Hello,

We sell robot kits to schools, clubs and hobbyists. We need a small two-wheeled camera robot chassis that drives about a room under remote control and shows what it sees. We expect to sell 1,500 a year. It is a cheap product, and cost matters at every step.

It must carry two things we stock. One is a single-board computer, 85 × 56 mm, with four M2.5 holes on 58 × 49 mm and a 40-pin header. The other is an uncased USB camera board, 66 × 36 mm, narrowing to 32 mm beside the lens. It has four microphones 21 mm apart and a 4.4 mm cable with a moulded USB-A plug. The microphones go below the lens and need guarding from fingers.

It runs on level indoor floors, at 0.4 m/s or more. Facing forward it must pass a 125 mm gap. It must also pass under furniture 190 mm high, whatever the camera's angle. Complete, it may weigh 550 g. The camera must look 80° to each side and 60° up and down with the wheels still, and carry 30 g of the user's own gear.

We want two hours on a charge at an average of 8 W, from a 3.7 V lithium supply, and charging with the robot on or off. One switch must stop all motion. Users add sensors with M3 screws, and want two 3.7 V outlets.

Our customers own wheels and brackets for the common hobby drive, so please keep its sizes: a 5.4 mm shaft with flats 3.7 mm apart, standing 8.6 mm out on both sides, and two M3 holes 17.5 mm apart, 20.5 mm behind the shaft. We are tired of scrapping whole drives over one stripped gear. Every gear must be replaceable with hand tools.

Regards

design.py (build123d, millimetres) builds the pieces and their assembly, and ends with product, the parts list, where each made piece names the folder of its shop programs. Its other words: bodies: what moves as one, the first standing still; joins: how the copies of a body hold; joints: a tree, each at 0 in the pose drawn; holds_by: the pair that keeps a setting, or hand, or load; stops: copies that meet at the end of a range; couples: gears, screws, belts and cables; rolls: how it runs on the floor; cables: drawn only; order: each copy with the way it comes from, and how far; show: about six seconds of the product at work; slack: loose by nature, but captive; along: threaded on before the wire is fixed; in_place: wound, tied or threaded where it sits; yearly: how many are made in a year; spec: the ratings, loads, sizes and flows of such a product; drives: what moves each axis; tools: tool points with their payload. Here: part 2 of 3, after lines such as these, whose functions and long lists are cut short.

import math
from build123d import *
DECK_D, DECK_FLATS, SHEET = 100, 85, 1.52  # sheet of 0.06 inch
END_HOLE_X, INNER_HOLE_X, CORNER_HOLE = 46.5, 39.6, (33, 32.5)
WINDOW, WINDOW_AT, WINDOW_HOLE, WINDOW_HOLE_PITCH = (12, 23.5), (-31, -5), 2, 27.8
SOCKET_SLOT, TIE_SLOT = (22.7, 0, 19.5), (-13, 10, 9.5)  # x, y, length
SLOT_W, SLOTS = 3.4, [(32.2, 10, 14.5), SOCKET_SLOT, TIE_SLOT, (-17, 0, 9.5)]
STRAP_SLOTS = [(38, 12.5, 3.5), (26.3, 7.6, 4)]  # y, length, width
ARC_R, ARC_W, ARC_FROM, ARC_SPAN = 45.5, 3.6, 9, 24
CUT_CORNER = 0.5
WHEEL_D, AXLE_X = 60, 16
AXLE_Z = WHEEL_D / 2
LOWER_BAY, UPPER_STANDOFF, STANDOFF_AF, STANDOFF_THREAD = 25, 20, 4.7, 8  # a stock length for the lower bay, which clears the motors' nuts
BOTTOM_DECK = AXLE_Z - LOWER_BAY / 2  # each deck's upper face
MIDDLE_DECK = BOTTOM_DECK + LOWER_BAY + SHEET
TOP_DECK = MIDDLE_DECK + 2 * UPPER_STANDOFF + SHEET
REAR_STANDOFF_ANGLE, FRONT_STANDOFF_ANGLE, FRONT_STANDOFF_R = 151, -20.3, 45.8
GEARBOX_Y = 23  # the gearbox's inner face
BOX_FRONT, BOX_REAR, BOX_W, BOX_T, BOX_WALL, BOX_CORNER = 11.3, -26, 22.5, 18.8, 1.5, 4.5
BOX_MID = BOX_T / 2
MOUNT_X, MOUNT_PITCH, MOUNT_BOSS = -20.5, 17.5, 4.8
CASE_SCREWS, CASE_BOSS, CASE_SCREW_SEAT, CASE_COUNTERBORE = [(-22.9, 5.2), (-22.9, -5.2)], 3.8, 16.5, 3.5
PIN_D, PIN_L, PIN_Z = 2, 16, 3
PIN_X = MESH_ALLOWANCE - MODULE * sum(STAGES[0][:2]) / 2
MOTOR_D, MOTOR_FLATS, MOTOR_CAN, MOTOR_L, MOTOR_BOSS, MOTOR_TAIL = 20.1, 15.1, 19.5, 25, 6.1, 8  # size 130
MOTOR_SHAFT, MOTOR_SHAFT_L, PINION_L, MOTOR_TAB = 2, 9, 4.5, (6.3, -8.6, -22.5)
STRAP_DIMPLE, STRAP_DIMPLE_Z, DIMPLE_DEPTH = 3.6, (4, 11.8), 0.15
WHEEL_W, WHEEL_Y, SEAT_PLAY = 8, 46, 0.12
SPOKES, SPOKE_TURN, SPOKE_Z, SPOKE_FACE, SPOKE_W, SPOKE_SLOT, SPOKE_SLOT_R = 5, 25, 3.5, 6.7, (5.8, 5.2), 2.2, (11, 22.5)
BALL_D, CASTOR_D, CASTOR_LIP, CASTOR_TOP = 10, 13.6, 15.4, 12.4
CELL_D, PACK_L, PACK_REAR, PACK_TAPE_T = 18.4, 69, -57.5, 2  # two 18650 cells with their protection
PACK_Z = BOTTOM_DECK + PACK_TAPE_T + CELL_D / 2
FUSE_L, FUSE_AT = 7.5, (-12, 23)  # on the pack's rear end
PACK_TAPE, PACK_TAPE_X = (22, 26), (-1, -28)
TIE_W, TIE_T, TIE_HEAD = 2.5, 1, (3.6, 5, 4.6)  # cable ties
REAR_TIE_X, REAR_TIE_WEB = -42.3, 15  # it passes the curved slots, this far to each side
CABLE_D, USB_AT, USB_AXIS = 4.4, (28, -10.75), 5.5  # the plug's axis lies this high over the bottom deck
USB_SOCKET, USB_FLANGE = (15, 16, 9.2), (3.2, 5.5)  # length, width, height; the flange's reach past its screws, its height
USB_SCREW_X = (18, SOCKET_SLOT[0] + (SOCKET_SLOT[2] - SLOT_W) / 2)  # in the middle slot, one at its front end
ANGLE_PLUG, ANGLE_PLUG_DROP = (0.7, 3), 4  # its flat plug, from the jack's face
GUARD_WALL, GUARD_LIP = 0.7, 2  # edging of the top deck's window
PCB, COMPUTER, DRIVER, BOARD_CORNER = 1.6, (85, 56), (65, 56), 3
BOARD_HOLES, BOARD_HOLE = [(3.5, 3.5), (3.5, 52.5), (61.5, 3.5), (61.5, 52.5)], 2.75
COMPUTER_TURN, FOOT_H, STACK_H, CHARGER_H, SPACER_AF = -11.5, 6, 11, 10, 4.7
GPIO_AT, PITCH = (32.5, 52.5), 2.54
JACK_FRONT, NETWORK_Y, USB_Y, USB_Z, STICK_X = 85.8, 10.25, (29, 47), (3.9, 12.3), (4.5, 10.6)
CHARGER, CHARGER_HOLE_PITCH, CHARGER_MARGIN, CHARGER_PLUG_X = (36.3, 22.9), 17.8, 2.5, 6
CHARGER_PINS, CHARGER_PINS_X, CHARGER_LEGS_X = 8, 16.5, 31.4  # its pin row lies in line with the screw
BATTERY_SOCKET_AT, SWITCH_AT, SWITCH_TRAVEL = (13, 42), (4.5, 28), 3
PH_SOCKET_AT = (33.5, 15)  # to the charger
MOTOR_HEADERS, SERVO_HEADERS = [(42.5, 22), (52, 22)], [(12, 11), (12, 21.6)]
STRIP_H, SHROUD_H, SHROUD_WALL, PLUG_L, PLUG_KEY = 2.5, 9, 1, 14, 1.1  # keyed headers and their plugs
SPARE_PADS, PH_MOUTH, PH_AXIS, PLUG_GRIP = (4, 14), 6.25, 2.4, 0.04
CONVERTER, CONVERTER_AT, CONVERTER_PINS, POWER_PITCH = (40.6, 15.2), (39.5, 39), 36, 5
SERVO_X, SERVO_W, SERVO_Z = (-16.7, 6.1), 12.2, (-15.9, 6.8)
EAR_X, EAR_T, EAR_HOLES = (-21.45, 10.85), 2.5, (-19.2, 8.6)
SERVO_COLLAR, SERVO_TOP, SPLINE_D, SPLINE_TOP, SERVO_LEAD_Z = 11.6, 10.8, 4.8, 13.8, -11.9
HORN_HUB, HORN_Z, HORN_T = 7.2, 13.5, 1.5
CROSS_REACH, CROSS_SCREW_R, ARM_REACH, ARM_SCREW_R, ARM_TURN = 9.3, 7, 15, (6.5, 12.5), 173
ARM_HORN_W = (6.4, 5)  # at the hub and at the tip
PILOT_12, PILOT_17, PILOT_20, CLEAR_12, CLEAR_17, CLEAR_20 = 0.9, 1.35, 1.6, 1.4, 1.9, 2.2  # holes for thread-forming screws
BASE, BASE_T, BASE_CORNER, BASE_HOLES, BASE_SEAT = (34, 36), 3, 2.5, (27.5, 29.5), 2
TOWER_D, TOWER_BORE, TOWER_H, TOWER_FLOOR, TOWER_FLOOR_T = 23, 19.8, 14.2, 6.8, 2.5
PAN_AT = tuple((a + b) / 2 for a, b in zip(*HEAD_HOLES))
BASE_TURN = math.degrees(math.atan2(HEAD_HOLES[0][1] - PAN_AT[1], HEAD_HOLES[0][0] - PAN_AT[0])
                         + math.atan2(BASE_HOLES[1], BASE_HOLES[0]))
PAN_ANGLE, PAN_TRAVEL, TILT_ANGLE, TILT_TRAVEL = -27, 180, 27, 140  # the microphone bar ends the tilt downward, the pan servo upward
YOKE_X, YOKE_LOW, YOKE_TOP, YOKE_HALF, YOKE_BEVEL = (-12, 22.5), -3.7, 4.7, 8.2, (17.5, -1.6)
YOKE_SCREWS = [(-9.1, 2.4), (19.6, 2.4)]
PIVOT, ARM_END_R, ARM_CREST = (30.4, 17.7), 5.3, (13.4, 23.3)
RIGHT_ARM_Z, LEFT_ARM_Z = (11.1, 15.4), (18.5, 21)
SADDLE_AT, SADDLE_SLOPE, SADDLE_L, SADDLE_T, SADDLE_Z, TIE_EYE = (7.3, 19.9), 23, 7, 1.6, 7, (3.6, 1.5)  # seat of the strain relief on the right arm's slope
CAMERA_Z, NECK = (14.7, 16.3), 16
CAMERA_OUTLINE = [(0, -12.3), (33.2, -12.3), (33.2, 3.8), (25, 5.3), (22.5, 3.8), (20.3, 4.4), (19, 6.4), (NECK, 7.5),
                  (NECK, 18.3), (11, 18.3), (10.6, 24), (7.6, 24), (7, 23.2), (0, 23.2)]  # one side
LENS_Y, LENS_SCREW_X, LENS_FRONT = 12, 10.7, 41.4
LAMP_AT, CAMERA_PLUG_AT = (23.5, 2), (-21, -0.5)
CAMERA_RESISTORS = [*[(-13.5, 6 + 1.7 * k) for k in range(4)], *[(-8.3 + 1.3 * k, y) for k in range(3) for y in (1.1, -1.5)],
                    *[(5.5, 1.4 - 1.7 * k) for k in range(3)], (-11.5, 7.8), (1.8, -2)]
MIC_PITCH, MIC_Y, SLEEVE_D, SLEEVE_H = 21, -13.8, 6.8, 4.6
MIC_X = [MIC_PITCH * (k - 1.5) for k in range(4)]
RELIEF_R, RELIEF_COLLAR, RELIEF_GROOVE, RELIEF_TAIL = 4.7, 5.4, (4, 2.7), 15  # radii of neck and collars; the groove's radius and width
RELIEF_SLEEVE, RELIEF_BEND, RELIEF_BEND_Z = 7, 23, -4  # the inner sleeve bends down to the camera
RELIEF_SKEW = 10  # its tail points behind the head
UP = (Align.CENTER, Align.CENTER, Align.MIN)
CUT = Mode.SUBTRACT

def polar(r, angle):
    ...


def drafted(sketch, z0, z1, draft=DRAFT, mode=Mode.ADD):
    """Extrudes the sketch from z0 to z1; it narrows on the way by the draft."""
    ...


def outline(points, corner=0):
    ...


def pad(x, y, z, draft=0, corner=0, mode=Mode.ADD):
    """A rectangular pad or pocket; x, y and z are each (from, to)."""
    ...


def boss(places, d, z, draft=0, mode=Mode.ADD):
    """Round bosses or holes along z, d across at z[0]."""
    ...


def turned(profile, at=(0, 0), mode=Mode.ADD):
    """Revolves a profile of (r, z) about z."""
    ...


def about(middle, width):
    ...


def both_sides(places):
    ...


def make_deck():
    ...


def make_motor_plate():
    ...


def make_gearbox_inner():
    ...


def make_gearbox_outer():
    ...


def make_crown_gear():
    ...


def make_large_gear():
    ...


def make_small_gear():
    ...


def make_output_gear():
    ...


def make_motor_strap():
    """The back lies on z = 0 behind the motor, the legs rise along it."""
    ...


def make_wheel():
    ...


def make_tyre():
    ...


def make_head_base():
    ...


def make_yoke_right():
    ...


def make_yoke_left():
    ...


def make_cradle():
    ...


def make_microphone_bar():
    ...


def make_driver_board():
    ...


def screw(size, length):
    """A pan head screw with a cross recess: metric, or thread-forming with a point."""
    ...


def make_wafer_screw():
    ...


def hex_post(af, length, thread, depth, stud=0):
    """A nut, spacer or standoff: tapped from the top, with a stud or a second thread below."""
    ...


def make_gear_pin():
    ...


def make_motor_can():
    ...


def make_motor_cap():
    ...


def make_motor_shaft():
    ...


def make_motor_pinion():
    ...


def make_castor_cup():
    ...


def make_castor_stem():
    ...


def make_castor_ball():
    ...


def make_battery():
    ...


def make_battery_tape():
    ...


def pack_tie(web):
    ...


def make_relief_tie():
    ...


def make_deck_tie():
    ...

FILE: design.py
def make_edge_guard():
    """A channel on the sheet's edge y = 0; the sheet lies under z = 0."""
    x = about(0, WINDOW[0] - 2 * CUT_CORNER)
    with BuildPart() as guard:
        pad(x, (-GUARD_LIP, GUARD_WALL), (-SHEET - GUARD_WALL, GUARD_WALL))
        fillet(guard.edges().filter_by(Axis.X).group_by(Axis.Y)[-1], GUARD_WALL)
        pad(x, (-GUARD_LIP, 0), about(-SHEET / 2, SHEET - 2 * PLUG_GRIP), mode=CUT)
    return guard.part


# Bought: servos

def make_servo_case():
    with BuildPart() as case:
        pad(SERVO_X, about(0, SERVO_W), SERVO_Z, corner=0.6)
        for z in (3.6, -11):  # seams between lid, middle and floor
            pad((-18, 8), about(0, SERVO_W + 1), (z, z + 0.25), mode=CUT)
            pad((SERVO_X[0] + 0.25, SERVO_X[1] - 0.25), about(0, SERVO_W - 0.5), (z, z + 0.25), corner=0.4)
        pad(EAR_X, about(0, SERVO_W), (0, EAR_T), corner=1)
        boss([(x, 0) for x in EAR_HOLES], CLEAR_20, (0, EAR_T), mode=CUT)
        for hole, end in zip(EAR_HOLES, EAR_X):  # the ears are slit
            pad((hole, end), about(0, 1), (0, EAR_T), mode=CUT)
        screws = both_sides([(SERVO_X[0] + 1.7, SERVO_W / 2 - 1.7), (SERVO_X[1] - 1.7, SERVO_W / 2 - 1.7)])
        boss(screws, 2.4, (SERVO_Z[0], SERVO_Z[0] + 1), mode=CUT)  # the case's screws, sunk in its floor
        boss(screws, 1.9, (SERVO_Z[0] + 1, SERVO_Z[0] + 0.3))
        for side in (1, -1):  # panels for the labels
            pad((SERVO_X[0] + 2, SERVO_X[1] - 2), (side * (SERVO_W / 2 - DIMPLE_DEPTH), side * SERVO_W), (-10, -1), mode=CUT)
        boss([(0, 0)], SERVO_COLLAR, (SERVO_Z[1], SERVO_TOP))
        boss([(-6.6, 0)], 5.6, (SERVO_Z[1], SERVO_TOP))
        boss([(0, 0)], SPLINE_D + 0.1, (SERVO_TOP, SERVO_TOP - 2), mode=CUT)
        pad((SERVO_X[1] - 1, 8), about(0, 4), about(SERVO_LEAD_Z - 0.3, 1.6), mode=CUT)
    return case.part


def make_servo_output():
    with BuildPart() as output:
        boss([(0, 0)], SPLINE_D, (SERVO_TOP - 2, SPLINE_TOP))
        with Locations((0, 0, SERVO_TOP + 0.4)):
            with PolarLocations(SPLINE_D / 2, 21):
                Box(0.48, 0.3, 3, align=UP, mode=CUT)
        boss([(0, 0)], 2, (SPLINE_TOP, SPLINE_TOP - 4), mode=CUT)
    return output.part


def horn(arms, reach, widths, holes, hole_d):
    top = HORN_Z + HORN_T
    with BuildPart() as part:
        boss([(0, 0)], HORN_HUB, (SERVO_TOP + 0.5, top))
        with BuildSketch(Plane.XY.offset(HORN_Z)):
            with PolarLocations(0, arms):
                end = reach - widths[1] / 2
                Polygon((0, -widths[0] / 2), (end, -widths[1] / 2), (end, widths[1] / 2), (0, widths[0] / 2), align=None)
                with Locations((end, 0)):
                    Circle(widths[1] / 2)
                with Locations(*[(r, 0) for r in holes]):
                    Circle(hole_d / 2, mode=CUT)
        extrude(amount=HORN_T)
        boss([(0, 0)], SPLINE_D, (SERVO_TOP, SPLINE_TOP), mode=CUT)
        boss([(0, 0)], CLEAR_20, (SPLINE_TOP, top), mode=CUT)
    return part.part


def make_cross_horn():
    return horn(4, CROSS_REACH, (4.8, 4), [CROSS_SCREW_R], CLEAR_17)


def make_arm_horn():
    return horn(1, ARM_REACH, ARM_HORN_W, ARM_SCREW_R, CLEAR_12)


# Bought: camera

def make_camera_board():
    back, front = CAMERA_Z
    with BuildPart() as board:
        drafted(outline(CAMERA_OUTLINE[1:-1] + [(-x, y) for x, y in CAMERA_OUTLINE[-2:0:-1]], 0.6), back, front, 0)
        for y, d in ((-1.2, 1.9), (-5, 1.3), (2.1, 0.8), (0.7, 0.8)):
            boss([(31.6, y), (-31.6, y)], d, CAMERA_Z, mode=CUT)
        boss([(LENS_SCREW_X, LENS_Y), (-LENS_SCREW_X, LENS_Y)], 1.7, CAMERA_Z, mode=CUT)
        with Locations(*[(x, y, front) for x, y in CAMERA_RESISTORS]):
            Box(0.6, 1.1, 0.45, align=UP)
        for at, d, high in (((-11.9, 1.5), 2.6, 1.8), ((-12.3, -1), 1.6, 0.9)):  # solder of the cable's screen
            turned([(0, front), (d / 2, front), (0.45 * d, front + 0.5 * high), (0.25 * d, front + high), (0, front + high)], at)
        pad(about(13, 10), about(-2, 4), (back, back - 2.6), corner=1.9)  # crystal
        for x, y in ((24, -5), (-11, -6), (12, -8.3)):  # memory and microphone chips
            pad(about(x, 5), about(y, 4), (back, back - 1.1))
    return board.part


def make_camera_chip():
    with BuildPart() as chip:
        pad(about(0, 9), about(-4.5, 9), (CAMERA_Z[0], CAMERA_Z[0] - 1.2))
    return chip.part


def make_camera_connector():
    with BuildPart() as connector:
        pad(about(CAMERA_PLUG_AT[0], 7.5), about(CAMERA_PLUG_AT[1], 4), (CAMERA_Z[0], CAMERA_Z[0] - 3.4), corner=0.4)
    return connector.part


def make_camera_lens():
    """Holder and twist barrel, on the board's front at z = 0."""
    length = LENS_FRONT - CAMERA_Z[1]
    ears = [(LENS_SCREW_X, 0), (-LENS_SCREW_X, 0)]
    with BuildPart() as lens:
        with BuildSketch() as foot:
            Rectangle(19.4, 19.4)
            chamfer(foot.vertices(), 2.6)
        extrude(amount=4.4)
        boss(ears, 3.8, (0, 4))
        turned([(0, 4.4), (9.5, 4.4), (9.5, 7), (9, 7.6), (8.8, 17.6), (8.1, 17.8), (8.1, 18.4), (8.8, 18.6), (8.8, 20.6), (8.5, 20.8),
                (8.5, length - 0.7), (7.9, length), (5.9, length), (5.3, length - 2.2), (4.6, length - 2.2), (4.6, length - 3.4),
                (3.4, length - 3.4), (3.4, length - 4.4), (0, length - 4.4)])
        pad(about(0, 8), (7.5, 9.3), (7.6, 17.4))  # cam of the zoom
        pad(about(0, 1.4), (-8, -9.9), (7.6, 17.4))
        pad((3.5, 6), (6.5, 10.2), (7, 12.5))
        boss([(x, y) for x in (7.6, -7.6) for y in (7.6, -7.6)], 1.2, (4.4, 4.1), mode=CUT)
        boss(ears, 1.7, (0, 3), mode=CUT)
    return lens.part


def make_camera_glass():
    with BuildPart() as glass:
        with BuildSketch(Plane.XZ):
            with BuildLine():
                Polyline((0, 1.9), (0, 0), (3.4, 0), (3.4, 0.9))
                RadiusArc((3.4, 0.9), (0, 1.9), -6.3)
            make_face()
        revolve(axis=Axis.Z)
    return glass.part


def make_camera_screw():
    with BuildPart() as part:
        turned([(0, -4.4), (0.85, -4.4), (0.85, 0), (1.55, 0), (1.55, 1), (1.2, 1.4), (0, 1.4)])
    return part.part


def make_camera_lamp():
    with BuildPart() as lamp:
        boss([(0, 0)], 3, (0, 5.3))
        fillet(lamp.edges().group_by(Axis.Z)[-1], 1.4)
        boss([(0, 0)], 3.8, (0, 1))
    return lamp.part


def make_microphone():
    with BuildPart() as capsule:
        boss([(0, 0)], 5.6, (1.2, SLEEVE_H - 0.4))
        boss([(0.9, 2.1), (-0.9, 2.1)], 0.5, (0, 1.2))  # legs
    return capsule.part


def make_microphone_sleeve():
    with BuildPart() as sleeve:
        turned([(2.7, 0), (SLEEVE_D / 2, 0), (SLEEVE_D / 2, SLEEVE_H), (2, SLEEVE_H), (2, SLEEVE_H - 0.4), (2.7, SLEEVE_H - 0.4)])
    return sleeve.part


def make_strain_relief():
    """The ribbed tail lies toward +z; the inner sleeve bends toward -y."""
    (core, width), collar, bore = RELIEF_GROOVE, RELIEF_COLLAR, CABLE_D / 2
    edge = width / 2
    profile = [(0, RELIEF_BEND_Z - 0.6), (3.4, RELIEF_BEND_Z - 0.6), (4.9, RELIEF_BEND_Z + 0.2), (collar, -edge - 1.2), (collar, -edge), (core, -edge),
               (core, edge), (collar, edge), (collar, edge + 1.3), (RELIEF_R, edge + 1.3)]
    for k in range(5):
        r, z = RELIEF_R - 0.25 * k, RELIEF_TAIL - 9 + 1.8 * k
        profile += [(r, z), (r - 0.9, z), (r - 0.9, z + 0.7), (r - 0.25, z + 0.7)]
    with BuildPart(mode=Mode.PRIVATE) as sleeve:
        turned([(0, 0), (3.3, 0), (3.2, 2.5 - RELIEF_SLEEVE), (2.6, 2.5 - RELIEF_SLEEVE), (2.6, -RELIEF_SLEEVE), (0, -RELIEF_SLEEVE)])
    with BuildPart() as relief:
        turned([*profile, (3.3, RELIEF_TAIL), (0, RELIEF_TAIL)])
        add(sleeve.part.moved(SLEEVE_BEND))
        boss([(0, 0)], CABLE_D, (RELIEF_BEND_Z + 1, RELIEF_TAIL), mode=CUT)
        with Locations(SLEEVE_BEND * Pos(0, 0, 2 - RELIEF_SLEEVE / 2)):
            Cylinder(bore, RELIEF_SLEEVE + 4.2, mode=CUT)
    return relief.part


def make_lead_fuse():
    with BuildPart() as fuse:
        pad((-FUSE_L, 0), about(0, 3.6), about(0, FUSE_L))
        fillet(fuse.edges().filter_by(Axis.Y).group_by(Axis.X)[0], 1.5)
    return fuse.part


def make_ferrite():
    with BuildPart() as ferrite:
        boss([(0, 0)], 14, (-11.5, 11.5))
        fillet(ferrite.edges().filter_by(GeomType.CIRCLE), 1.5)
        pad(about(0, 14.3), about(0, 0.3), (-10, 10))  # parting line
        pad(about(0, 13.8), (0.5, 6.5), (-11.5, -3), corner=1)  # squared back
        boss([(0, 0)], CABLE_D, (-12, 12), mode=CUT)
        with Locations(*[Location((-2.6, -6.5, z), (90, 0, 0)) for z in (6.5, -6.5)]):  # left by the pins that held the core
            Cylinder(0.6, 2, mode=CUT)
        pad(about(-4.8, 1.6), (-3.8, -8), (-11.5, -8), mode=CUT)
    return ferrite.part


def make_usb_grip():
    """USB-A plug: the shell points to -z."""
    with BuildPart() as grip:
        pad(about(0, 8), about(0, 15), (0, 8), corner=2)
        for z, width in ((8, 15), (16, 9)):
            with BuildSketch(Plane.XY.offset(z)):
                RectangleRounded(8, width, 2 if z == 8 else 3.5)
        loft()
        with BuildSketch(Plane.YZ):  # parting line
            Polygon((-7.65, 0), (7.65, 0), (7.65, 8), (4.65, 16), (-4.65, 16), (-7.65, 8), align=None)
        extrude(amount=0.15, both=True)
        turned([(0, 16), (3.9, 16), (3.7, 19.5), (2.7, 19.5), (2.7, 20.5), (3.5, 20.5), (3.3, 22.5), (2.6, 22.5), (2.6, 23.4), (3.1, 23.4), (2.9, 25.5), (0, 25.5)])
    return grip.part


def make_usb_shell():
    with BuildPart() as shell:
        pad(about(0, 4.5), about(0, 12), (0, -12), corner=0.4)
        pad((-1.9, 0), about(0, 11.3), (-3, -12), mode=CUT)
    return shell.part


def make_usb_socket():
    """Stands on z = 0 with its mouth at x = 0; two nuts are moulded into its flange."""
    length, width, high = USB_SOCKET
    screws = [(x - USB_AT[0], -USB_AT[1]) for x in USB_SCREW_X]
    with BuildPart() as socket:
        pad((-length, 0), about(0, width), (0, high), corner=1)
        pad((screws[0][0] - 2.8, screws[1][0] + 2.8), (width / 2 - 0.4, screws[0][1] + USB_FLANGE[0]), (0, USB_FLANGE[1]), corner=1)
        pad((-12, 0), about(0, 12), about(USB_AXIS, 4.5 - PLUG_GRIP), mode=CUT)  # USB-A
        boss(screws, 3, (0, USB_FLANGE[1]), mode=CUT)
    return socket.part


def make_angle_plug():
    with BuildPart() as head:
        pad(ANGLE_PLUG, about(0, 12.6), (-ANGLE_PLUG_DROP, 2.5), corner=0.3)
    return head.part


# Bought: computer and charger

def make_computer_board():
    with BuildPart() as board:
        pad((0, COMPUTER[0]), (0, COMPUTER[1]), (-PCB, 0), corner=BOARD_CORNER)
        boss(BOARD_HOLES, BOARD_HOLE, (-PCB, 0), mode=CUT)
    return board.part


def make_network_jack():
    rear, width, high, skin = JACK_FRONT - 20.6, 15.9, 13.5, 0.3
    with BuildPart() as jack:
        pad((rear, JACK_FRONT), about(NETWORK_Y, width), (0, high), corner=0.3)
        for side in (1, -1):  # the screen's top, back and front are folded round its sides
            wall = NETWORK_Y + side * width / 2
            with BuildSketch(Plane.XZ.offset(-wall)):
                Polygon((rear + 0.3, high), (rear + 3, high - 2.3), (rear + 10, high - 2.3), (rear + 12.3, high), align=None)
                Polygon((rear + 0.3, 2), (rear + 2.8, 2), (rear + 2.8, high - 2.6), (rear + 0.3, high - 0.5), align=None)
                Polygon((JACK_FRONT - 1.2, 0.4), (JACK_FRONT - 0.3, 0.4), (JACK_FRONT - 0.3, high), (JACK_FRONT - 1.2, high), align=None)
            extrude(amount=-side * skin)
            with Locations(Location((rear + 1.6, wall + side * skin, 3.2), (90, 0, 0))):
                Cylinder(0.5, 0.6, mode=CUT)
            for x in ((rear, rear + 6), (rear + 7.4, rear + 9)):  # relieved on both sides of its solder leg
                pad(x, about(wall, 1), (0, 1.2), mode=CUT)
            pad((JACK_FRONT - 0.5, JACK_FRONT), about(NETWORK_Y + side * 5.3, 2.8), (1, 3.2), mode=CUT)  # lamp's window
        pad((JACK_FRONT - 14, JACK_FRONT), about(NETWORK_Y, 11.9), (4, 11.6), mode=CUT)  # RJ45
        pad((JACK_FRONT - 10, JACK_FRONT), about(NETWORK_Y, 6), (1.2, 4), mode=CUT)
    return jack.part


def make_usb_jack():
    width, high, lip = 13.2, 15.6, (JACK_FRONT - 0.3, JACK_FRONT + 0.5)
    with BuildPart() as jack:
        pad((JACK_FRONT - 17, JACK_FRONT), about(0, width), (0, high), corner=0.3)
        for z in ((0.5, 1.2), (high - 0.5, high + 0.4)):  # flared lips
            pad(lip, about(0, 11), z)
        for z in USB_Z:
            pad((JACK_FRONT - 9, JACK_FRONT), about(0, 12), about(z, 4.5 - PLUG_GRIP), mode=CUT)  # USB-A
            pad((JACK_FRONT - 9, JACK_FRONT - 0.6), about(0, 11), (z + 0.1, z + 1.8))
            for side in (1, -1):  # springs lanced from the walls
                wall = side * width / 2
                pad((JACK_FRONT - 9.5, JACK_FRONT - 2), about(wall, 0.6), about(z, 2.8), mode=CUT)
                pad((JACK_FRONT - 9.5, JACK_FRONT - 2.7), (wall - side * 0.3, wall), about(z, 1.6))
        pad((JACK_FRONT - 14, JACK_FRONT - 4), about(0, 5), (high - 0.3, high), mode=CUT)
    return jack.part


def make_video_jack():
    with BuildPart() as jack:
        pad(about(32, 15), (-1.2, 10.3), (0, 6.2), corner=0.3)
        pad(about(32, 13.8), (-1.2, 6), (1.2, 5.6), mode=CUT)
    return jack.part


def make_power_jack():
    with BuildPart() as jack:
        pad(about(0, 7.6), (-0.8, 4.8), (0, 2.7), corner=0.3)
        pad(about(0, 6.8), (-0.8, 3), (0.5, 2.3), mode=CUT)
    return jack.part


def make_audio_jack():
    with BuildPart() as jack:
        pad(about(53.5, 7), (0, 12.5), (0, 6))
        with Locations(Location((53.5, 0, 3), (90, 0, 0))):
            Cylinder(3, 2.5, align=UP)
            Cylinder(1.8, 16, mode=CUT)
    return jack.part


def make_ribbon_jack():
    with BuildPart() as jack:
        pad(about(0, 3.2), about(0, 21), (0, 5.5))
        pad(about(0, 0.8), about(0, 17), (2, 5.5), mode=CUT)
    return jack.part


def make_computer_chip():
    with BuildPart() as chip:
        pad(about(0, 13), about(0, 13), (0, 1.2))
    return chip.part


def make_memory_card():
    with BuildPart() as card:
        pad((-2, 14), about(28, 12), (-PCB, -PCB - 1.4), corner=0.5)
    return card.part


def header_pins(columns, rows):
    return [((i - (columns - 1) / 2) * PITCH, (j - (rows - 1) / 2) * PITCH) for i in range(columns) for j in range(rows)]


def pin_strip(columns, rows):
    with BuildPart() as strip:
        pad(about(0, columns * PITCH), about(0, rows * PITCH), (0, STRIP_H))
        with Locations(*[(x, y, STRIP_H) for x, y in header_pins(columns, rows)]):
            Box(0.64, 0.64, 6, align=UP)
    return strip.part


def pin_socket(columns, rows, length):
    with BuildPart() as socket:
        pad(about(0, columns * PITCH), about(0, rows * PITCH), (0, length))
        with Locations(*header_pins(columns, rows)):
            Box(0.64 - PLUG_GRIP, 0.64 - PLUG_GRIP, 6.3, align=UP, mode=CUT)
    return socket.part


def keyed_header(ways):
    """A pin strip in a shroud; a slot at the first pin takes the plug's key."""
    with BuildPart() as header:
        pad(about(0, ways * PITCH + 2 * SHROUD_WALL), about(0, PITCH + 2 * SHROUD_WALL), (0, SHROUD_H))
        pad(about(0, ways * PITCH + 0.2), about(0, PITCH + 0.2), (STRIP_H, SHROUD_H), mode=CUT)
        pad(about(header_pins(ways, 1)[0][0], PLUG_KEY + 0.2), (0, PITCH), (STRIP_H, SHROUD_H), mode=CUT)
        add(pin_strip(ways, 1))
    return header.part


def keyed_plug(ways):
    with BuildPart() as plug:
        add(pin_socket(ways, 1, PLUG_L))
        pad(about(header_pins(ways, 1)[0][0], PLUG_KEY), (PITCH / 2, PITCH / 2 + SHROUD_WALL), (0, PLUG_L - 4))
    return plug.part


def make_motor_header():
    with BuildPart() as header:
        add(keyed_header(2).moved(SIDE_ENTRY))
        for x, _ in header_pins(2, 1):
            pad(about(x, 0.64), (SIDE_ENTRY.position.Y, 0.32), about(SIDE_ENTRY.position.Z, 0.64))
            pad(about(x, 0.64), about(0, 0.64), (0, SIDE_ENTRY.position.Z))
    return header.part


def make_wireless_stick():
    with BuildPart() as stick:
        pad(STICK_X, about(0, 14), about(0, 7))
        chamfer(stick.faces().sort_by(Axis.X)[-1].edges(), 0.8)
    return stick.part


def jack_shell(out):
    """The shell of a USB-A plug in one of the computer's jacks."""
    with BuildPart() as plug:
        pad((-8.5, out), about(0, 12), about(0, 4.5))
        pad((-8.5, 0), about(0, 11.2), (0, 1.9), mode=CUT)
    return plug.part


def make_charger_board():
    """From its left mounting hole; the parts hang below."""
    with BuildPart() as board:
        pad((-CHARGER_MARGIN, CHARGER[0] - CHARGER_MARGIN), (CHARGER_MARGIN - CHARGER[1], CHARGER_MARGIN), (0, PCB), corner=2.4)
        boss([(0, 0), (0, -CHARGER_HOLE_PITCH)], 2.6, (0, PCB), mode=CUT)
        middle = -CHARGER_HOLE_PITCH / 2
        for side in (1, -1):  # solder on the USB jack's legs, and the power jack's pads
            turned([(0, PCB), (1.5, PCB), (1.1, PCB + 0.7), (0.5, PCB + 1.1), (0, PCB + 1.1)], (CHARGER_LEGS_X, middle + side * 6.4))
            pad(about(0, 2.4), about(middle + side * 3.4, 2.4), (PCB, PCB + 0.1))
        joints = [(CHARGER_PINS_X + x, y) for x, y in header_pins(CHARGER_PINS, 1)] + [(CHARGER_LEGS_X - 2.7, middle + y) for y in (-3.5, -1, 1, 3.5)]
        boss(joints, 1.7, (PCB, PCB + 0.9), 30)
    return board.part


def make_charger_jack():
    y = -CHARGER_HOLE_PITCH / 2
    with BuildPart() as jack:
        pad((28.5, 42.5), about(y, 13.2), (0, -5.8))
        pad((42, 42.7), about(y, 14.4), (0.6, -6.4))
        pad((33.5, 42.7), about(y, 12.4), (-0.4, -5.4), mode=CUT)  # USB-A
        pad((33.5, 42), about(y, 11), (-2.9, -4.7))
        for side in (1, -1):  # retaining springs
            pad((36, 41), about(y + side * 3, 2), (0.1, -0.5), mode=CUT)
            pad((35.5, 41), about(y + side * 6.4, 1), (-2, -3.8), mode=CUT)
    return jack.part


def make_charger_coil():
    with BuildPart() as coil:
        pad(about(19, 7), about(-CHARGER_HOLE_PITCH / 2, 7), (0, -3), corner=1.5)
    return coil.part


def make_converter():
    with BuildPart() as module:
        pad(about(0, CONVERTER[0]), about(0, CONVERTER[1]), (2.5, 2.5 + PCB))
        for x in about(0, CONVERTER_PINS):  # pin strips
            pad(about(x, PITCH), about(0, POWER_PITCH + PITCH), (0, 2.5))
        pad((-12, -2), about(0, 10), (2.5 + PCB, 8), corner=1)  # coil
        pad((1, 5.5), about(0, 3.5), (2.5 + PCB, 5.1))
        boss([(11, 0)], 6.3, (2.5 + PCB, 9.9))
    return module.part


# Bought: plugs and switch

def make_ph_socket():
    with BuildPart() as socket:
        pad(about(0, 6), (-PH_MOUTH, 1.35), (0, 2 * PH_AXIS))
        pad(about(0, 4.7 - PLUG_GRIP), (-PH_MOUTH, 4.6 - PH_MOUTH), about(PH_AXIS, 3.4 - PLUG_GRIP), mode=CUT)
        pad(about(0, 1.2), (-PH_MOUTH, 4.6 - PH_MOUTH), (PH_AXIS, 2 * PH_AXIS), mode=CUT)
    return socket.part


def make_ph_plug():
    with BuildPart() as plug:
        pad(about(0, 4.7), (0, 4.6), about(0, 3.4))
        pad(about(0, 1), (0, 4.4), (0, 2.3))  # key
        pad(about(0, 5.8), (-2.2, 0), about(0, 4.5))
    return plug.part


def make_lead_coupler():
    with BuildPart() as coupler:
        pad(about(0, 6), (-4.5, 4.5), about(0, 5), corner=0.4)
        pad(about(0, 1.2), (0, 4.5), (1.8, 2.5), mode=CUT)
        pad(about(0, 3.4), (-4.5, 4.5), about(0, 1.6), mode=CUT)
    return coupler.part


def make_battery_socket():
    with BuildPart() as socket:
        pad((-13, 1.5), about(0, 10.2), (0, 5.2))
        pad((-13, -7), about(0, 8.8 - PLUG_GRIP), about(2.6, 3.8 - PLUG_GRIP), mode=CUT)
    return socket.part


def make_battery_plug():
    with BuildPart() as plug:
        pad((-13, -7), about(0, 8.8), about(2.6, 3.8))
        pad((-19.5, -13), about(0, 10.2), (0, 5.2))
    return plug.part


def make_switch_body():
    with BuildPart() as body:
        pad(about(0, 9), about(0, 12.7), (0, 6.6))
        pad((-4.5, -2), about(0, 3.6 + SWITCH_TRAVEL), about(3.3, 3.7), mode=CUT)
    return body.part


def make_switch_lever():
    with BuildPart() as lever:
        pad((-10, -2), about(SWITCH_TRAVEL / 2, 3.6), about(3.3, 3.6))
    return lever.part


# Places

def frame(origin, x_dir, z_dir):
    return Location(Plane(origin, x_dir, z_dir))


def spot(place, *point):
    return list((place * Pos(*point)).position)


def way(place, *direction):
    return list((place * Pos(*direction)).position - place.position)


def minus(direction):
    return [-v for v in direction]


FLIP = Rot(180, 0, 0)
DRIVES = [Pos(AXLE_X, side * GEARBOX_Y, AXLE_Z) * Rot(-90 * side, 0, 0) for side in (-1, 1)]  # right, left
MOTOR = frame((BOX_REAR, 0, BOX_MID), (0, 1, 0), (1, 0, 0))
MOUNTS = both_sides([(MOUNT_X, MOUNT_PITCH / 2)])
LOWER_POSTS = [*both_sides([polar(ARC_R, REAR_STANDOFF_ANGLE)]), (INNER_HOLE_X, 0)]
UPPER_POSTS = [Pos(*at) * Rot(0, 0, COMPUTER_TURN) for at in (polar(FRONT_STANDOFF_R, FRONT_STANDOFF_ANGLE), CORNER_HOLE, (-END_HOLE_X, 0))]
CASTOR = Pos(-END_HOLE_X, 0, 0)
ON_COMPUTER = Pos(-CORNER_HOLE[0], CORNER_HOLE[1], MIDDLE_DECK + FOOT_H + PCB) * Rot(0, 0, COMPUTER_TURN) * Pos(*(-v for v in BOARD_HOLES[1]))
ON_DRIVER = ON_COMPUTER * Pos(0, 0, STACK_H + PCB)
ON_CHARGER = ON_DRIVER * Pos(*BOARD_HOLES[0], CHARGER_H)
CHARGER_SOCKET = ON_CHARGER * Pos(CHARGER_PLUG_X, CHARGER_MARGIN - CHARGER[1] + PH_MOUTH + 1, 0) * Rot(0, 180, 0)
CHARGER_HEADER = ON_CHARGER * Pos(CHARGER_PINS_X, 0) * FLIP
PH_PLUGS = [place * Pos(0, -PH_MOUTH, PH_AXIS) for place in (ON_DRIVER * Pos(*PH_SOCKET_AT), CHARGER_SOCKET)]
LOOSE_PLUGS = [Pos(-70.4, -20.5, 68) * Rot(0, 0, 155), Pos(-85, -8.3, 28) * Rot(0, 0, 55) * Rot(0, 70, 0)]
COUPLER = Pos(-64, 9, 68.5) * Rot(0, 0, 180)
LEAD_FUSE = Pos(PACK_REAR, *FUSE_AT)
SIDE_ENTRY = Pos(0, -1.5, PITCH / 2 + SHROUD_WALL) * Rot(90, 0, 0)
MOTOR_PLUGS = [ON_DRIVER * Pos(*at) * SIDE_ENTRY * Pos(0, 0, STRIP_H) for at in MOTOR_HEADERS]
SERVO_PLACES = [ON_DRIVER * Pos(*at) * Rot(0, 0, 90) for at in SERVO_HEADERS]
BATTERY_SOCKET, SWITCH = ON_DRIVER * Pos(*BATTERY_SOCKET_AT), ON_DRIVER * Pos(*SWITCH_AT)
STICK, CAMERA_PORT = (ON_COMPUTER * Pos(JACK_FRONT, y, USB_Z[0]) for y in USB_Y)
USB_PLUG = Pos(*USB_AT, BOTTOM_DECK + USB_AXIS) * Rot(0, 90, 0)
ACROSS = frame((0, 0, 0), (0, 1, 0), (1, 0, 0))  # a tie's loop stands across the robot
DECK_WEB = (STRAP_SLOTS[0][0] + STRAP_SLOTS[0][2] / 2, DECK_FLATS / 2)  # between the left strap slot and the edge
DECK_TIE = Pos(0, sum(DECK_WEB) / 2, TOP_DECK) * ACROSS
FERRITE = Pos(62.8, -2, 52) * Rot(-26, -4, 0)
HEAD_BASE = Pos(*PAN_AT, TOP_DECK) * Rot(0, 0, BASE_TURN)
BASE_BOLTS = [HEAD_BASE * Pos(side * BASE_HOLES[0] / 2, -side * BASE_HOLES[1] / 2) for side in (1, -1)]
EARS_Z = TOWER_FLOOR + HORN_Z + HORN_T
CROSS_HORN = HEAD_BASE * Pos(0, 0, EARS_Z) * FLIP
PAN = Pos(*PAN_AT, TOP_DECK + EARS_Z) * Rot(0, 0, PAN_ANGLE)
PAN_SERVO, YOKE = PAN * Rot(0, 180, 0), PAN * Rot(90, 0, 0)
ARM_HORN = YOKE * Location((*PIVOT, 0), ARM_TURN)
TILT = PAN * Pos(PIVOT[0], 0, PIVOT[1]) * Rot(0, -TILT_ANGLE, 0) * frame((0, 0, 0), (0, 1, 0), (1, 0, 0))
TILT_SERVO = TILT * frame((0, 0, 0), (0, -1, 0), (-1, 0, 0))
ON_CAMERA = TILT * Pos(0, 0, CAMERA_Z[1])
SADDLE = Location((*SADDLE_AT, 0), SADDLE_SLOPE)
RELIEF = YOKE * SADDLE * Pos(0, RELIEF_COLLAR, RIGHT_ARM_Z[0]) * Rot(0, -90 - RELIEF_SKEW, 0)
SLEEVE_BEND = Pos(0, 0, RELIEF_BEND_Z) * Rot(-RELIEF_BEND, 0, 0)

if __name__ == "__main__":
    deck, motor_plate, pack_tape = make_deck(), make_motor_plate(), make_battery_tape()
    gearbox_inner, gearbox_outer, strap = make_gearbox_inner(), make_gearbox_outer(), make_motor_strap()
    crown, large, small, output = make_crown_gear(), make_large_gear(), make_small_gear(), make_output_gear()
    can, cap, shaft, pinion, gear_pin = make_motor_can(), make_motor_cap(), make_motor_shaft(), make_motor_pinion(), make_gear_pin()
    wheel, tyre = make_wheel(), make_tyre()
    deck_screw, motor_screw, board_screw, foot_screw = screw("M3", 6), screw("M3", 25), screw("M2.5", 6), make_wafer_screw()
    case_screw, wheel_screw, horn_screw, spline_screw = screw(1.7, 12), screw(2.2, 9.5), screw(1.7, 6), screw("M2", 4)
    base_screw, yoke_screw, servo_screw, arm_screw = screw("M2", 6), screw(2, 14), screw(2, 8), screw(1.2, 4)
    nut, base_nut = hex_post(5.5, 2.4, 3, 2.4), hex_post(4, 1.6, 2, 1.6)
    lower_standoff, upper_standoff = (hex_post(STANDOFF_AF, length, 3, STANDOFF_THREAD) for length in (LOWER_BAY, UPPER_STANDOFF))
    extension = hex_post(STANDOFF_AF, UPPER_STANDOFF, 3, STANDOFF_THREAD, 6)
    foot, stack_spacer = hex_post(SPACER_AF, FOOT_H, 2.5, FOOT_H), hex_post(SPACER_AF, STACK_H, 2.5, 6, 4.5)
    servo_case, servo_output = make_servo_case(), make_servo_output()
    usb_jack, ribbon_jack, chip, power_jack = make_usb_jack(), make_ribbon_jack(), make_computer_chip(), make_power_jack()

    ph_socket, ph_plug, motor_header = make_ph_socket(), make_ph_plug(), make_motor_header()
    motor_plug, servo_header, servo_plug = keyed_plug(2), keyed_header(3), keyed_plug(3)
    microphone, sleeve, lamp, lens_screw = make_microphone(), make_microphone_sleeve(), make_camera_lamp(), make_camera_screw()
    assembly = Compound(children=[
        *[Pos(0, 0, z - SHEET) * deck for z in (BOTTOM_DECK, MIDDLE_DECK, TOP_DECK)],  # Deck
        *[Pos(*at, BOTTOM_DECK) * Rot(0, 0, 30) * lower_standoff for at in LOWER_POSTS],  # Lower standoff
        *[at * Pos(0, 0, MIDDLE_DECK) * upper_standoff for at in UPPER_POSTS],  # Upper standoff
        *[at * Pos(0, 0, MIDDLE_DECK + UPPER_STANDOFF) * extension for at in UPPER_POSTS],  # Standoff extension
        *[Pos(*at, BOTTOM_DECK - SHEET) * FLIP * deck_screw for at in LOWER_POSTS],  # Deck screw
        *[Pos(*at, MIDDLE_DECK) * deck_screw for at in LOWER_POSTS],  # Deck screw
        *[at * Pos(0, 0, MIDDLE_DECK - SHEET) * FLIP * deck_screw for at in UPPER_POSTS],  # Deck screw
        *[at * Pos(0, 0, TOP_DECK) * deck_screw for at in UPPER_POSTS],  # Deck screw
        *[Pos(x, 0, BOTTOM_DECK - SHEET) * FLIP * deck_screw for x in USB_SCREW_X],  # Deck screw
        *[at * gearbox_inner for at in DRIVES],  # Gearbox inner half
        *[at * gearbox_outer for at in DRIVES],  # Gearbox outer half
        *[at * Pos(*xy, CASE_SCREW_SEAT) * case_screw for at in DRIVES for xy in CASE_SCREWS],  # Gearbox screw
        *[at * Pos(PIN_X, 0, PIN_Z) * gear_pin for at in DRIVES],  # Gear pin
        *[at * Pos(PIN_X, 0) * crown for at in DRIVES],  # Crown gear
        *[at * large for at in DRIVES],  # Large gear
        *[at * Pos(PIN_X, 0) * small for at in DRIVES],  # Small gear
        *[at * output for at in DRIVES],  # Output gear
        *[at * MOTOR * can for at in DRIVES],  # Motor can
        *[at * MOTOR * cap for at in DRIVES],  # Motor end cap
        *[at * MOTOR * shaft for at in DRIVES],  # Motor shaft
        *[at * MOTOR * Pos(0, 0, MOTOR_SHAFT_L - PINION_L + 0.4) * pinion for at in DRIVES],  # Motor pinion
        *[at * MOTOR * Pos(0, 0, -MOTOR_L) * strap for at in DRIVES],  # Motor strap
        *[at * Pos(MOUNT_X, 0, -SHEET) * motor_plate for at in DRIVES],  # Motor plate
        *[at * Pos(*xy, -SHEET) * FLIP * motor_screw for at in DRIVES for xy in MOUNTS],  # Motor screw
        *[at * Pos(*xy, BOX_T) * Rot(0, 0, 30) * nut for at in DRIVES for xy in MOUNTS],  # Nut
        *[at * Pos(0, 0, WHEEL_Y - GEARBOX_Y) * wheel for at in DRIVES],  # Wheel
        *[at * Pos(0, 0, WHEEL_Y - GEARBOX_Y) * tyre for at in DRIVES],  # Tyre
        *[at * Pos(0, 0, WHEEL_Y - GEARBOX_Y + SPOKE_FACE) * wheel_screw for at in DRIVES],  # Wheel screw
        CASTOR * make_castor_cup(),  # Castor cup-1
        CASTOR * make_castor_stem(),  # Castor stem-1
        CASTOR * Pos(0, 0, BALL_D / 2) * make_castor_ball(),  # Castor ball-1
        CASTOR * Pos(0, 0, BOTTOM_DECK) * Rot(0, 0, 30) * nut,  # Nut-5
        *[Pos(x, 0, BOTTOM_DECK) * pack_tape for x in PACK_TAPE_X],  # Battery tape
        Pos(PACK_REAR, 0, PACK_Z) * Rot(0, 90, 0) * make_battery(),  # Battery-1
        Pos(TIE_SLOT[0] - TIE_W / 2, 0, BOTTOM_DECK) * ACROSS * pack_tie(TIE_SLOT[1] - SLOT_W / 2),  # Front battery tie-1
        Pos(REAR_TIE_X, 0, BOTTOM_DECK) * ACROSS * pack_tie(REAR_TIE_WEB),  # Rear battery tie-1
        Pos(*USB_AT, BOTTOM_DECK) * make_usb_socket(),  # USB extension socket-1
        CAMERA_PORT * make_angle_plug(),  # USB extension plug-1
        CAMERA_PORT * jack_shell(ANGLE_PLUG[0]),  # USB extension shell-1
        USB_PLUG * make_usb_grip(),  # USB plug grip-1
        USB_PLUG * make_usb_shell(),  # USB plug shell-1
        FERRITE * make_ferrite(),  # Ferrite-1
        *[ON_COMPUTER * Pos(*at, -PCB - FOOT_H) * foot for at in BOARD_HOLES],  # Computer spacer
        *[ON_COMPUTER * Pos(*at, -PCB - FOOT_H - SHEET) * FLIP * foot_screw for at in BOARD_HOLES],  # Spacer screw
        ON_COMPUTER * make_computer_board(),  # Computer board-1
        ON_COMPUTER * make_network_jack(),  # Computer network jack-1
        *[ON_COMPUTER * Pos(0, y) * usb_jack for y in USB_Y],  # Computer USB jack
        ON_COMPUTER * make_video_jack(),  # Computer video jack-1
        ON_COMPUTER * Pos(10.6, 0) * power_jack,  # Computer power jack-1
        ON_COMPUTER * make_audio_jack(),  # Computer audio jack-1
        *[ON_COMPUTER * Pos(*at) * ribbon_jack for at in ((45, 11.5), (4, 28))],  # Computer ribbon jack
        *[ON_COMPUTER * Pos(*at) * chip for at in ((29, 29), (57, 35))],  # Computer chip
        ON_COMPUTER * Pos(*GPIO_AT) * pin_strip(20, 2),  # Computer header-1
        ON_COMPUTER * make_memory_card(),  # Computer card-1
        STICK * make_wireless_stick(),  # Wireless stick-1
        STICK * jack_shell(STICK_X[0]),  # Wireless stick plug-1
        *[ON_COMPUTER * Pos(*at) * stack_spacer for at in BOARD_HOLES],  # Stacking spacer
        ON_DRIVER * Pos(0, 0, -PCB) * make_driver_board(),  # Driver board-1
        ON_COMPUTER * Pos(*GPIO_AT, STRIP_H) * pin_socket(20, 2, STACK_H - STRIP_H),  # Header socket-1
        *[ON_DRIVER * Pos(*at) * board_screw for at in BOARD_HOLES[1:]],  # Board screw
        ON_DRIVER * Pos(*PH_SOCKET_AT) * ph_socket,  # Lead socket-1
        *[at * ph_plug for at in PH_PLUGS + LOOSE_PLUGS],  # Lead plug
        COUPLER * make_lead_coupler(),  # Lead coupler-1
        *[ON_DRIVER * Pos(*at) * motor_header for at in MOTOR_HEADERS],  # Motor header
        *[at * motor_plug for at in MOTOR_PLUGS],  # Motor plug
        *[at * servo_header for at in SERVO_PLACES],  # Servo header
        *[at * Pos(0, 0, STRIP_H) * servo_plug for at in SERVO_PLACES],  # Servo plug
        ON_DRIVER * Pos(*CONVERTER_AT) * make_converter(),  # Drive converter-1
        BATTERY_SOCKET * make_battery_socket(),  # Battery socket-1
        BATTERY_SOCKET * make_battery_plug(),  # Battery plug-1
        SWITCH * make_switch_body(),  # Main switch-1
        SWITCH * make_switch_lever(),  # Main switch lever-1
        ON_DRIVER * Pos(*BOARD_HOLES[0]) * hex_post(SPACER_AF, CHARGER_H, 2.5, 6, 6),  # Charger spacer-1
        ON_CHARGER * make_charger_board(),  # Charger board-1
        ON_CHARGER * make_charger_jack(),  # Charger USB jack-1
        ON_CHARGER * make_charger_coil(),  # Charger coil-1
        ON_CHARGER * Pos(-CHARGER_MARGIN, -CHARGER_HOLE_PITCH / 2) * Rot(0, 0, -90) * Rot(0, 180, 0) * power_jack,  # Charger power jack-1
        CHARGER_SOCKET * ph_socket,  # Charger lead socket-1
        CHARGER_HEADER * pin_strip(CHARGER_PINS, 1),  # Charger header-1
        CHARGER_HEADER * Pos(0, 0, STRIP_H) * pin_socket(CHARGER_PINS, 1, CHARGER_H - STRIP_H),  # Charger socket-1
        ON_CHARGER * Pos(0, 0, PCB) * board_screw,  # Board screw-4
        HEAD_BASE * make_head_base(),  # Head base-1
        *[at * Pos(0, 0, BASE_SEAT) * base_screw for at in BASE_BOLTS],  # Base screw
        *[at * Pos(0, 0, -SHEET) * FLIP * base_nut for at in BASE_BOLTS],  # Base nut
        CROSS_HORN * make_cross_horn(),  # Cross horn-1
        *[CROSS_HORN * Pos(*polar(CROSS_SCREW_R, 90 * k), HORN_Z) * FLIP * horn_screw for k in range(4)],  # Horn screw
        *[at * servo_case for at in (PAN_SERVO, TILT_SERVO)],  # Servo case
        *[at * servo_output for at in (CROSS_HORN, ARM_HORN)],  # Servo output
        *[at * Pos(0, 0, HORN_Z + HORN_T) * spline_screw for at in (CROSS_HORN, ARM_HORN)],  # Spline screw
        YOKE * make_yoke_right(),  # Yoke right half-1
        YOKE * make_yoke_left(),  # Yoke left half-1
        *[YOKE * Pos(*at, YOKE_HALF) * yoke_screw for at in YOKE_SCREWS],  # Yoke screw
        ARM_HORN * make_arm_horn(),  # Arm horn-1
        *[ARM_HORN * Pos(r, 0, HORN_Z + HORN_T) * arm_screw for r in ARM_SCREW_R],  # Arm screw
        TILT * make_cradle(),  # Cradle-1
        *[TILT_SERVO * Pos(x, 0, EAR_T) * servo_screw for x in EAR_HOLES],  # Servo screw
        TILT * make_camera_board(),  # Camera board-1
        TILT * make_camera_chip(),  # Camera chip-1
        TILT * make_camera_connector(),  # Camera connector-1
        ON_CAMERA * Pos(0, LENS_Y) * make_camera_lens(),  # Camera lens-1
        TILT * Pos(0, LENS_Y, LENS_FRONT - 4.4) * make_camera_glass(),  # Camera glass-1
        *[TILT * Pos(side * LENS_SCREW_X, LENS_Y, CAMERA_Z[0]) * FLIP * lens_screw for side in (1, -1)],  # Camera lens fixing
        *[ON_CAMERA * Pos(side * LAMP_AT[0], LAMP_AT[1]) * lamp for side in (1, -1)],  # Camera lamp
        *[ON_CAMERA * Pos(x, MIC_Y) * microphone for x in MIC_X],  # Microphone
        *[ON_CAMERA * Pos(x, MIC_Y) * sleeve for x in MIC_X],  # Microphone sleeve
        ON_CAMERA * Pos(0, MIC_Y) * make_microphone_bar(),  # Microphone bar-1
        RELIEF * make_strain_relief(),  # Strain relief-1
        RELIEF * make_relief_tie(),  # Relief tie-1
        DECK_TIE * make_deck_tie(),  # Deck tie-1
        Pos(WINDOW_AT[0], WINDOW_AT[1] - WINDOW[1] / 2, TOP_DECK) * make_edge_guard(),  # Edge guard-1
        LEAD_FUSE * make_lead_fuse(),  # Lead fuse-1
    ])


# Cables

def lead(d, finish, stops, shift=(0, 0, 0)):
    """A cable through stops (body, point) or (body, point, direction); without a direction it runs on smoothly."""
    points = [Vector(stop[1]) for stop in stops]
    through = []
    for k, stop in enumerate(stops):
        before, after = points[k] - points[max(k - 1, 0)], points[min(k + 1, len(stops) - 1)] - points[k]
        along = Vector(stop[2]) if len(stop) > 2 else sum((v.normalized() for v in (before, after) if v.length), Vector())
        offset = Vector(shift[k] if isinstance(shift, list) else shift)
        through.append([stop[0], [round(v, 2) for v in points[k] + offset], [round(v, 3) for v in along.normalized()]])
    return {"d": d, "finish": finish, "through": through}


def ribbon(d, colours, stops, across):
    """Wires side by side; across gives the way from one to the next at each stop."""
    across = across if isinstance(across, list) else [across] * len(stops)
    return [lead(d, colour + " plastic", stops, [Vector(v).normalized() * d * (k - (len(colours) - 1) / 2) for v in across])
            for k, colour in enumerate(colours)]


def fixed(*points):
    return [("frame", point) for point in points]


def port(body, place, point, direction):
    return body, spot(place, *point), way(place, *direction)


PAIR, SERVO_WIRES = ("red", "black"), ("yellow", "red", "brown")
X, Y, Z = (1, 0, 0), (0, 1, 0), (0, 0, 1)
U, V = way(ON_DRIVER, *X), way(ON_DRIVER, *Y)  # along and across the boards


def motor_leads(k, colours, upper, route, across):
    """From the motor's two solder tags to its plug."""
    x, y, z = MOTOR_TAB
    wires = []
    for colour, tag, shift in zip(colours, (upper, -upper), (0.6, -0.6)):
        start = Vector(spot(DRIVES[k] * MOTOR, tag * x, y + 0.6, z - 1))
        stops = [("frame", start, (-1, 0, 0)), *fixed(*route[tag != upper]), *fixed(*route[2]), port("frame", MOTOR_PLUGS[k], (0, 0, PLUG_L), (0, 0, -1))]
        own = len(route[tag != upper]) + 1
        wires.append(lead(1.1, colour + " plastic", stops, [(0, 0, 0)] * own + [Vector(v) * shift for v in across]))
    return wires


SLEEVE_MOUTH = RELIEF * SLEEVE_BEND * Pos(0, 0, -RELIEF_SLEEVE)
JACKET_END = 1.5
camera_wires = [  # their loop behind the board pays out as the head looks down
    lead(1, colour + " plastic", [port("head", TILT, (CAMERA_PLUG_AT[0] + 1.5 * (k - 1.5), CAMERA_PLUG_AT[1] - 2, CAMERA_Z[0] - 2), (0, -1, 0)),
                                  port("yoke", PAN, (43.4, -23.3 + 1.5 * k, 15.8), (-0.5, 0, -1)), port("yoke", PAN, (37.4, -23 + 1.4 * k, 14.6), (-1, 0, 0.7)),
                                  ("yoke", spot(PAN, 33, -21.8 + 1.1 * k, 20 + 0.6 * k)), ("yoke", spot(PAN, 25.5, -17 + 0.9 * k, 24.5 + 0.6 * k)),
                                  port("yoke", SLEEVE_MOUTH, (*polar(1.2, 90 * k - 45), -JACKET_END), Z)])
    for k, colour in enumerate(("white", "green", "red", "black"))]
camera_jacket = lead(CABLE_D, "black rubber", [port("yoke", SLEEVE_MOUTH, (0, 0, -JACKET_END), Z), port("yoke", SLEEVE_MOUTH, (0, 0, 1), Z)])
camera_cable = lead(CABLE_D, "black rubber", [
    port("yoke", RELIEF, (0, 0, RELIEF_TAIL), Z),
    *fixed((-24.5, 18, 118.5), (-16, 30.5, 109), (1, 33, 99.5), (17, 24, 94), (23, 6, 92), (19, -11, 91), (6, -24, 90.5), (-8, -27.5, 90.5), (-22, -25.5, 90.5),
           (-35.5, -19.7, 91), (-45, -9, 91), (-47.5, 3, 91), (-43, 17, 90.5), (-33.5, 29, 89.5), (-18.5, 38, 88.2)),
    port("frame", DECK_TIE, (0, CABLE_D / 2, 0), Z),
    *fixed((14, 44, 87.5), (29, 44.5, 79.5), (43.5, 35, 70), (53, 22.5, 70), (58.8, 11.5, 69.5)),
    port("frame", FERRITE, (0, 0, 11.5), (0, 0, -1)), port("frame", FERRITE, (0, 0, -11.5), (0, 0, -1)),
    ("frame", (62, -10.4, 28.5), (-0.55, -0.15, -1)), port("frame", USB_PLUG, (0, 0, 25.5), (0, 0, -1))])
usb_extension = ribbon(0.9, ["black"] * 4, [  # its slack lies in the lower bay
    ("frame", (USB_AT[0] - USB_SOCKET[0] + 2, USB_AT[1] + 2, BOTTOM_DECK + USB_SOCKET[2]), Z), *fixed((19, -3, 36), (25, 8, 33), (34, 12, 31), (43, 11.5, 36.5)),
    ("frame", spot(CAMERA_PORT, 3.6, 0, -12), Z), port("frame", CAMERA_PORT, (sum(ANGLE_PLUG) / 2, 0, -ANGLE_PLUG_DROP), Z)],
    [Y, (-0.7, 0.7, 0), (-0.7, 0.7, 0), Y, V, V, V])
pan_ribbon = ribbon(1.2, SERVO_WIRES, [
    port("yoke", PAN_SERVO, (SERVO_X[1] - 1, 0, SERVO_LEAD_Z - 0.3), X), ("yoke", spot(PAN, -14.5, 0.5, 10.5)),
    *fixed((-26.5, 17, 109.5), (-17.5, 24.5, 100.5), (0, 22, 94), (10, 7, 92), (6, -9, 92), (-4, -16.5, 92), (-16, -18, 91.5), (-26.5, -18, 90.3), (-32, -14.5, 88.3)),
    port("frame", SERVO_PLACES[0], (0, 0, STRIP_H + PLUG_L), (0, 0, -1))],
    [way(PAN, *Y), way(PAN, *Y), (1, 0.2, 1), Z, Z, Z, Z, Z, Z, Z, (-1, 0.5, 1), V])
tilt_ribbon = ribbon(1.2, SERVO_WIRES, [
    port("head", TILT_SERVO, (SERVO_X[1] - 1, 0, SERVO_LEAD_Z - 0.3), X), ("head", spot(TILT, -SERVO_LEAD_Z, -12, -1)),
    *fixed((24.5, 0, 101), (27.5, -8, 96.5), (18, -24, 95.5), (6, -34, 93.5), (-5, -36.5, 90.5), (-17.5, -32, 88), (-28, -23.5, 87), (-36.3, -14, 86.7), (-35, -3.5, 86.8)),
    port("frame", SERVO_PLACES[1], (0, 0, STRIP_H + PLUG_L), (0, 0, -1))],
    [way(TILT, *Z), way(TILT, *Z), (1, 0, -0.5), (0.5, -0.3, -1), (0.3, -0.5, -1), (0, -1, -0.2), (0, -0.3, 1), (0.5, 0.7, 0.6), (0.7, 0.6, 0), X, (1, 0.3, 0.5), V])
right_motor_leads = motor_leads(0, PAIR, 1, (
    [(-38.5, -27, 36.5)], [(-38, -27.5, 27), (-40.5, -29, 34)],
    [(-43.5, -29.5, 42), (-42, -26.5, 47.5), (-34.5, -21, 47.5), (-28.3, -22.3, 48), (-26, -27.5, 53), (-23.5, -28, 59.5), (-15, -29.5, 60.5), (-8.5, -31.5, 62), (-5.5, -28.5, 66)]),
    [X, Z, Z, Z, X, (1, 0, -0.7), minus(Z), (0.6, 0, -0.8), X, U])
left_motor_leads = motor_leads(1, PAIR, -1, (
    [(-38.5, 27, 36.5)], [(-38, 27.5, 27), (-40.5, 29, 34)],
    [(-43.5, 29.5, 42), (-41, 36, 52), (-33, 41, 65), (-23, 36, 76), (-11, 17, 78.5), (2, -3, 78.5), (12, -15, 77), (16, -23, 73), (17, -30, 68.5), (11, -34, 66.8), (5.5, -30.5, 66.6)]),
    [X, X, X, X, X, X, X, (1, 0.4, 0), (1, -0.2, 0.3), (0, -1, 0.5), (-0.8, -0.6, 0.3), minus(U)])
battery_leads = ribbon(2.3, PAIR, [("frame", (PACK_REAR, 9, PACK_Z + 4), (-1, 0, 0)), *fixed((-68, 15.5, 41.5), (-66.5, 25, 54.5), (-58.5, 28, 64.5)),
                                   port("frame", BATTERY_SOCKET, (-19.5, 0, 2.6), X)], Y)
pack_leads = ribbon(1.2, PAIR, [port("frame", LEAD_FUSE, (-FUSE_L, 0, -1), (-1, 0, 0)), *fixed((-74, -12.5, 24.5)), port("frame", LOOSE_PLUGS[1], (0, -2.2, 0), Y)], Z)
SPARE_SAG = (-65.5, -9, 68)
spare_leads = ribbon(1.2, PAIR[::-1], [port("frame", ON_DRIVER, (*SPARE_PADS, 0), Z), ("frame", spot(ON_DRIVER, -1, 13, 6.5)), *fixed((-54, -2, 74), (-55, 9, 77.5), (-58.5, 18.5, 74)),
                                       port("frame", COUPLER, (0, -4.5, 0), Y), port("frame", COUPLER, (0, 4.5, 0), Y), *fixed(SPARE_SAG),
                                       port("frame", LOOSE_PLUGS[0], (0, -2.2, 0), Y)], [Y, Y, X, X, (0.3, -1, 0), (-1, 0, 0), (-1, 0, 0), (-1, 0, 0.5), (-1, 0.4, 0)])
spare_sleeve = lead(2.7, "black rubber", [*fixed((-64.7, -5, 68.2), SPARE_SAG), port("frame", LOOSE_PLUGS[0], (0, -2.2, 0), Y)])  # heat-shrink
charger_in = ribbon(1.4, PAIR, [port("frame", PH_PLUGS[1], (0, -2.2, 0), (0, -1, 0)), *fixed((-40.1, -43.3, 70.6), (-34, -45.5, 68.5), (-28, -39, 67.3), (-24, -31.5, 67), (-16, -27, 66.6)),
                                port("frame", PH_PLUGS[0], (0, -2.2, 0), Y)], [U, (0.7, 0.8, -0.4), (0, 1, -0.5), (-1, 0.5, 0), (-1, 1, 0), (-0.6, 1, 0), (-1, 0.2, 0)])


# Product

def made(folder, material, finish, **more):
    return {"folder": folder, "material": material, "finish": finish, **more}


def bought(name, material, finish, grams, **more):
    return {"bought": name, "material": material, "finish": finish, "grams": grams, **more}


def thread(d, pitch, z0, z1, male=False, at=(0, 0)):
    return {"male": male, "d": d, "pitch": pitch, "from": [*at, z0], "to": [*at, z1]}


def copies(name, *numbers):
    return [f"{name}-{n}" for n in numbers]


def put(names, direction=Z, travel=30, **more):
    return {"put": [names] if isinstance(names, str) else names, "from": list(direction), "travel": travel, **more}


MOTOR_NAME = "brushed DC motor 130, 3-6 V, 10000 rpm and 1.5 A stalled at 6 V"
SERVO_NAME = "hobby servo micro 9 g, plastic gears, 4.8-6 V, 0.15 N m, 0.7 A stalled"
CASTOR_NAME = "ball castor 10 with M3 stem, 2 kg"
CAMERA_NAME = "USB camera module 640 x 480 with lens and four microphones, 5 V 0.2 A"
COMPUTER_NAME = "single-board computer 85 x 56 with memory card, 5 V 0.5 A"
CHARGER_NAME = "boost charger module, 3.7 V to 5.2 V 1 A"
STICK_NAME, USB_NAME = "USB wireless stick, 5 V 0.1 A", "USB-A plug, moulded on the camera's cable"
ANGLE_NAME = "USB-A plug, flat and angled, on a ribbon extension lead, 1.5 A"
SWITCH_NAME = "slide switch DPDT, right angle, 6 A a pole"
SIDES = ("right", "left")
DOWN, BACK = minus(Z), minus(X)
CAMERA_PARTS = ["Camera board-1", "Camera chip-1", "Camera connector-1", "Camera lens-1", "Camera glass-1", *copies("Camera lens fixing", 1, 2),
                *copies("Camera lamp", 1, 2), *copies("Microphone", 1, 2, 3, 4), *copies("Microphone sleeve", 1, 2, 3, 4)]
COMPUTER_PARTS = ["Computer board-1", "Computer network jack-1", *copies("Computer USB jack", 1, 2), "Computer video jack-1", "Computer power jack-1",
                  "Computer audio jack-1", *copies("Computer ribbon jack", 1, 2), *copies("Computer chip", 1, 2), "Computer header-1", "Computer card-1"]
CHARGER_PARTS = ["Charger board-1", "Charger USB jack-1", "Charger coil-1", "Charger power jack-1", "Charger lead socket-1", "Charger header-1"]
PACK_TIES = ["Front battery tie-1", "Rear battery tie-1"]
SOLDERED = ["Lead socket-1", "Charger socket-1", *copies("Motor header", 1, 2), *copies("Servo header", 1, 2), "Battery socket-1", "Drive converter-1"]

bodies, joints, couples, drive_steps = {}, [], [], []
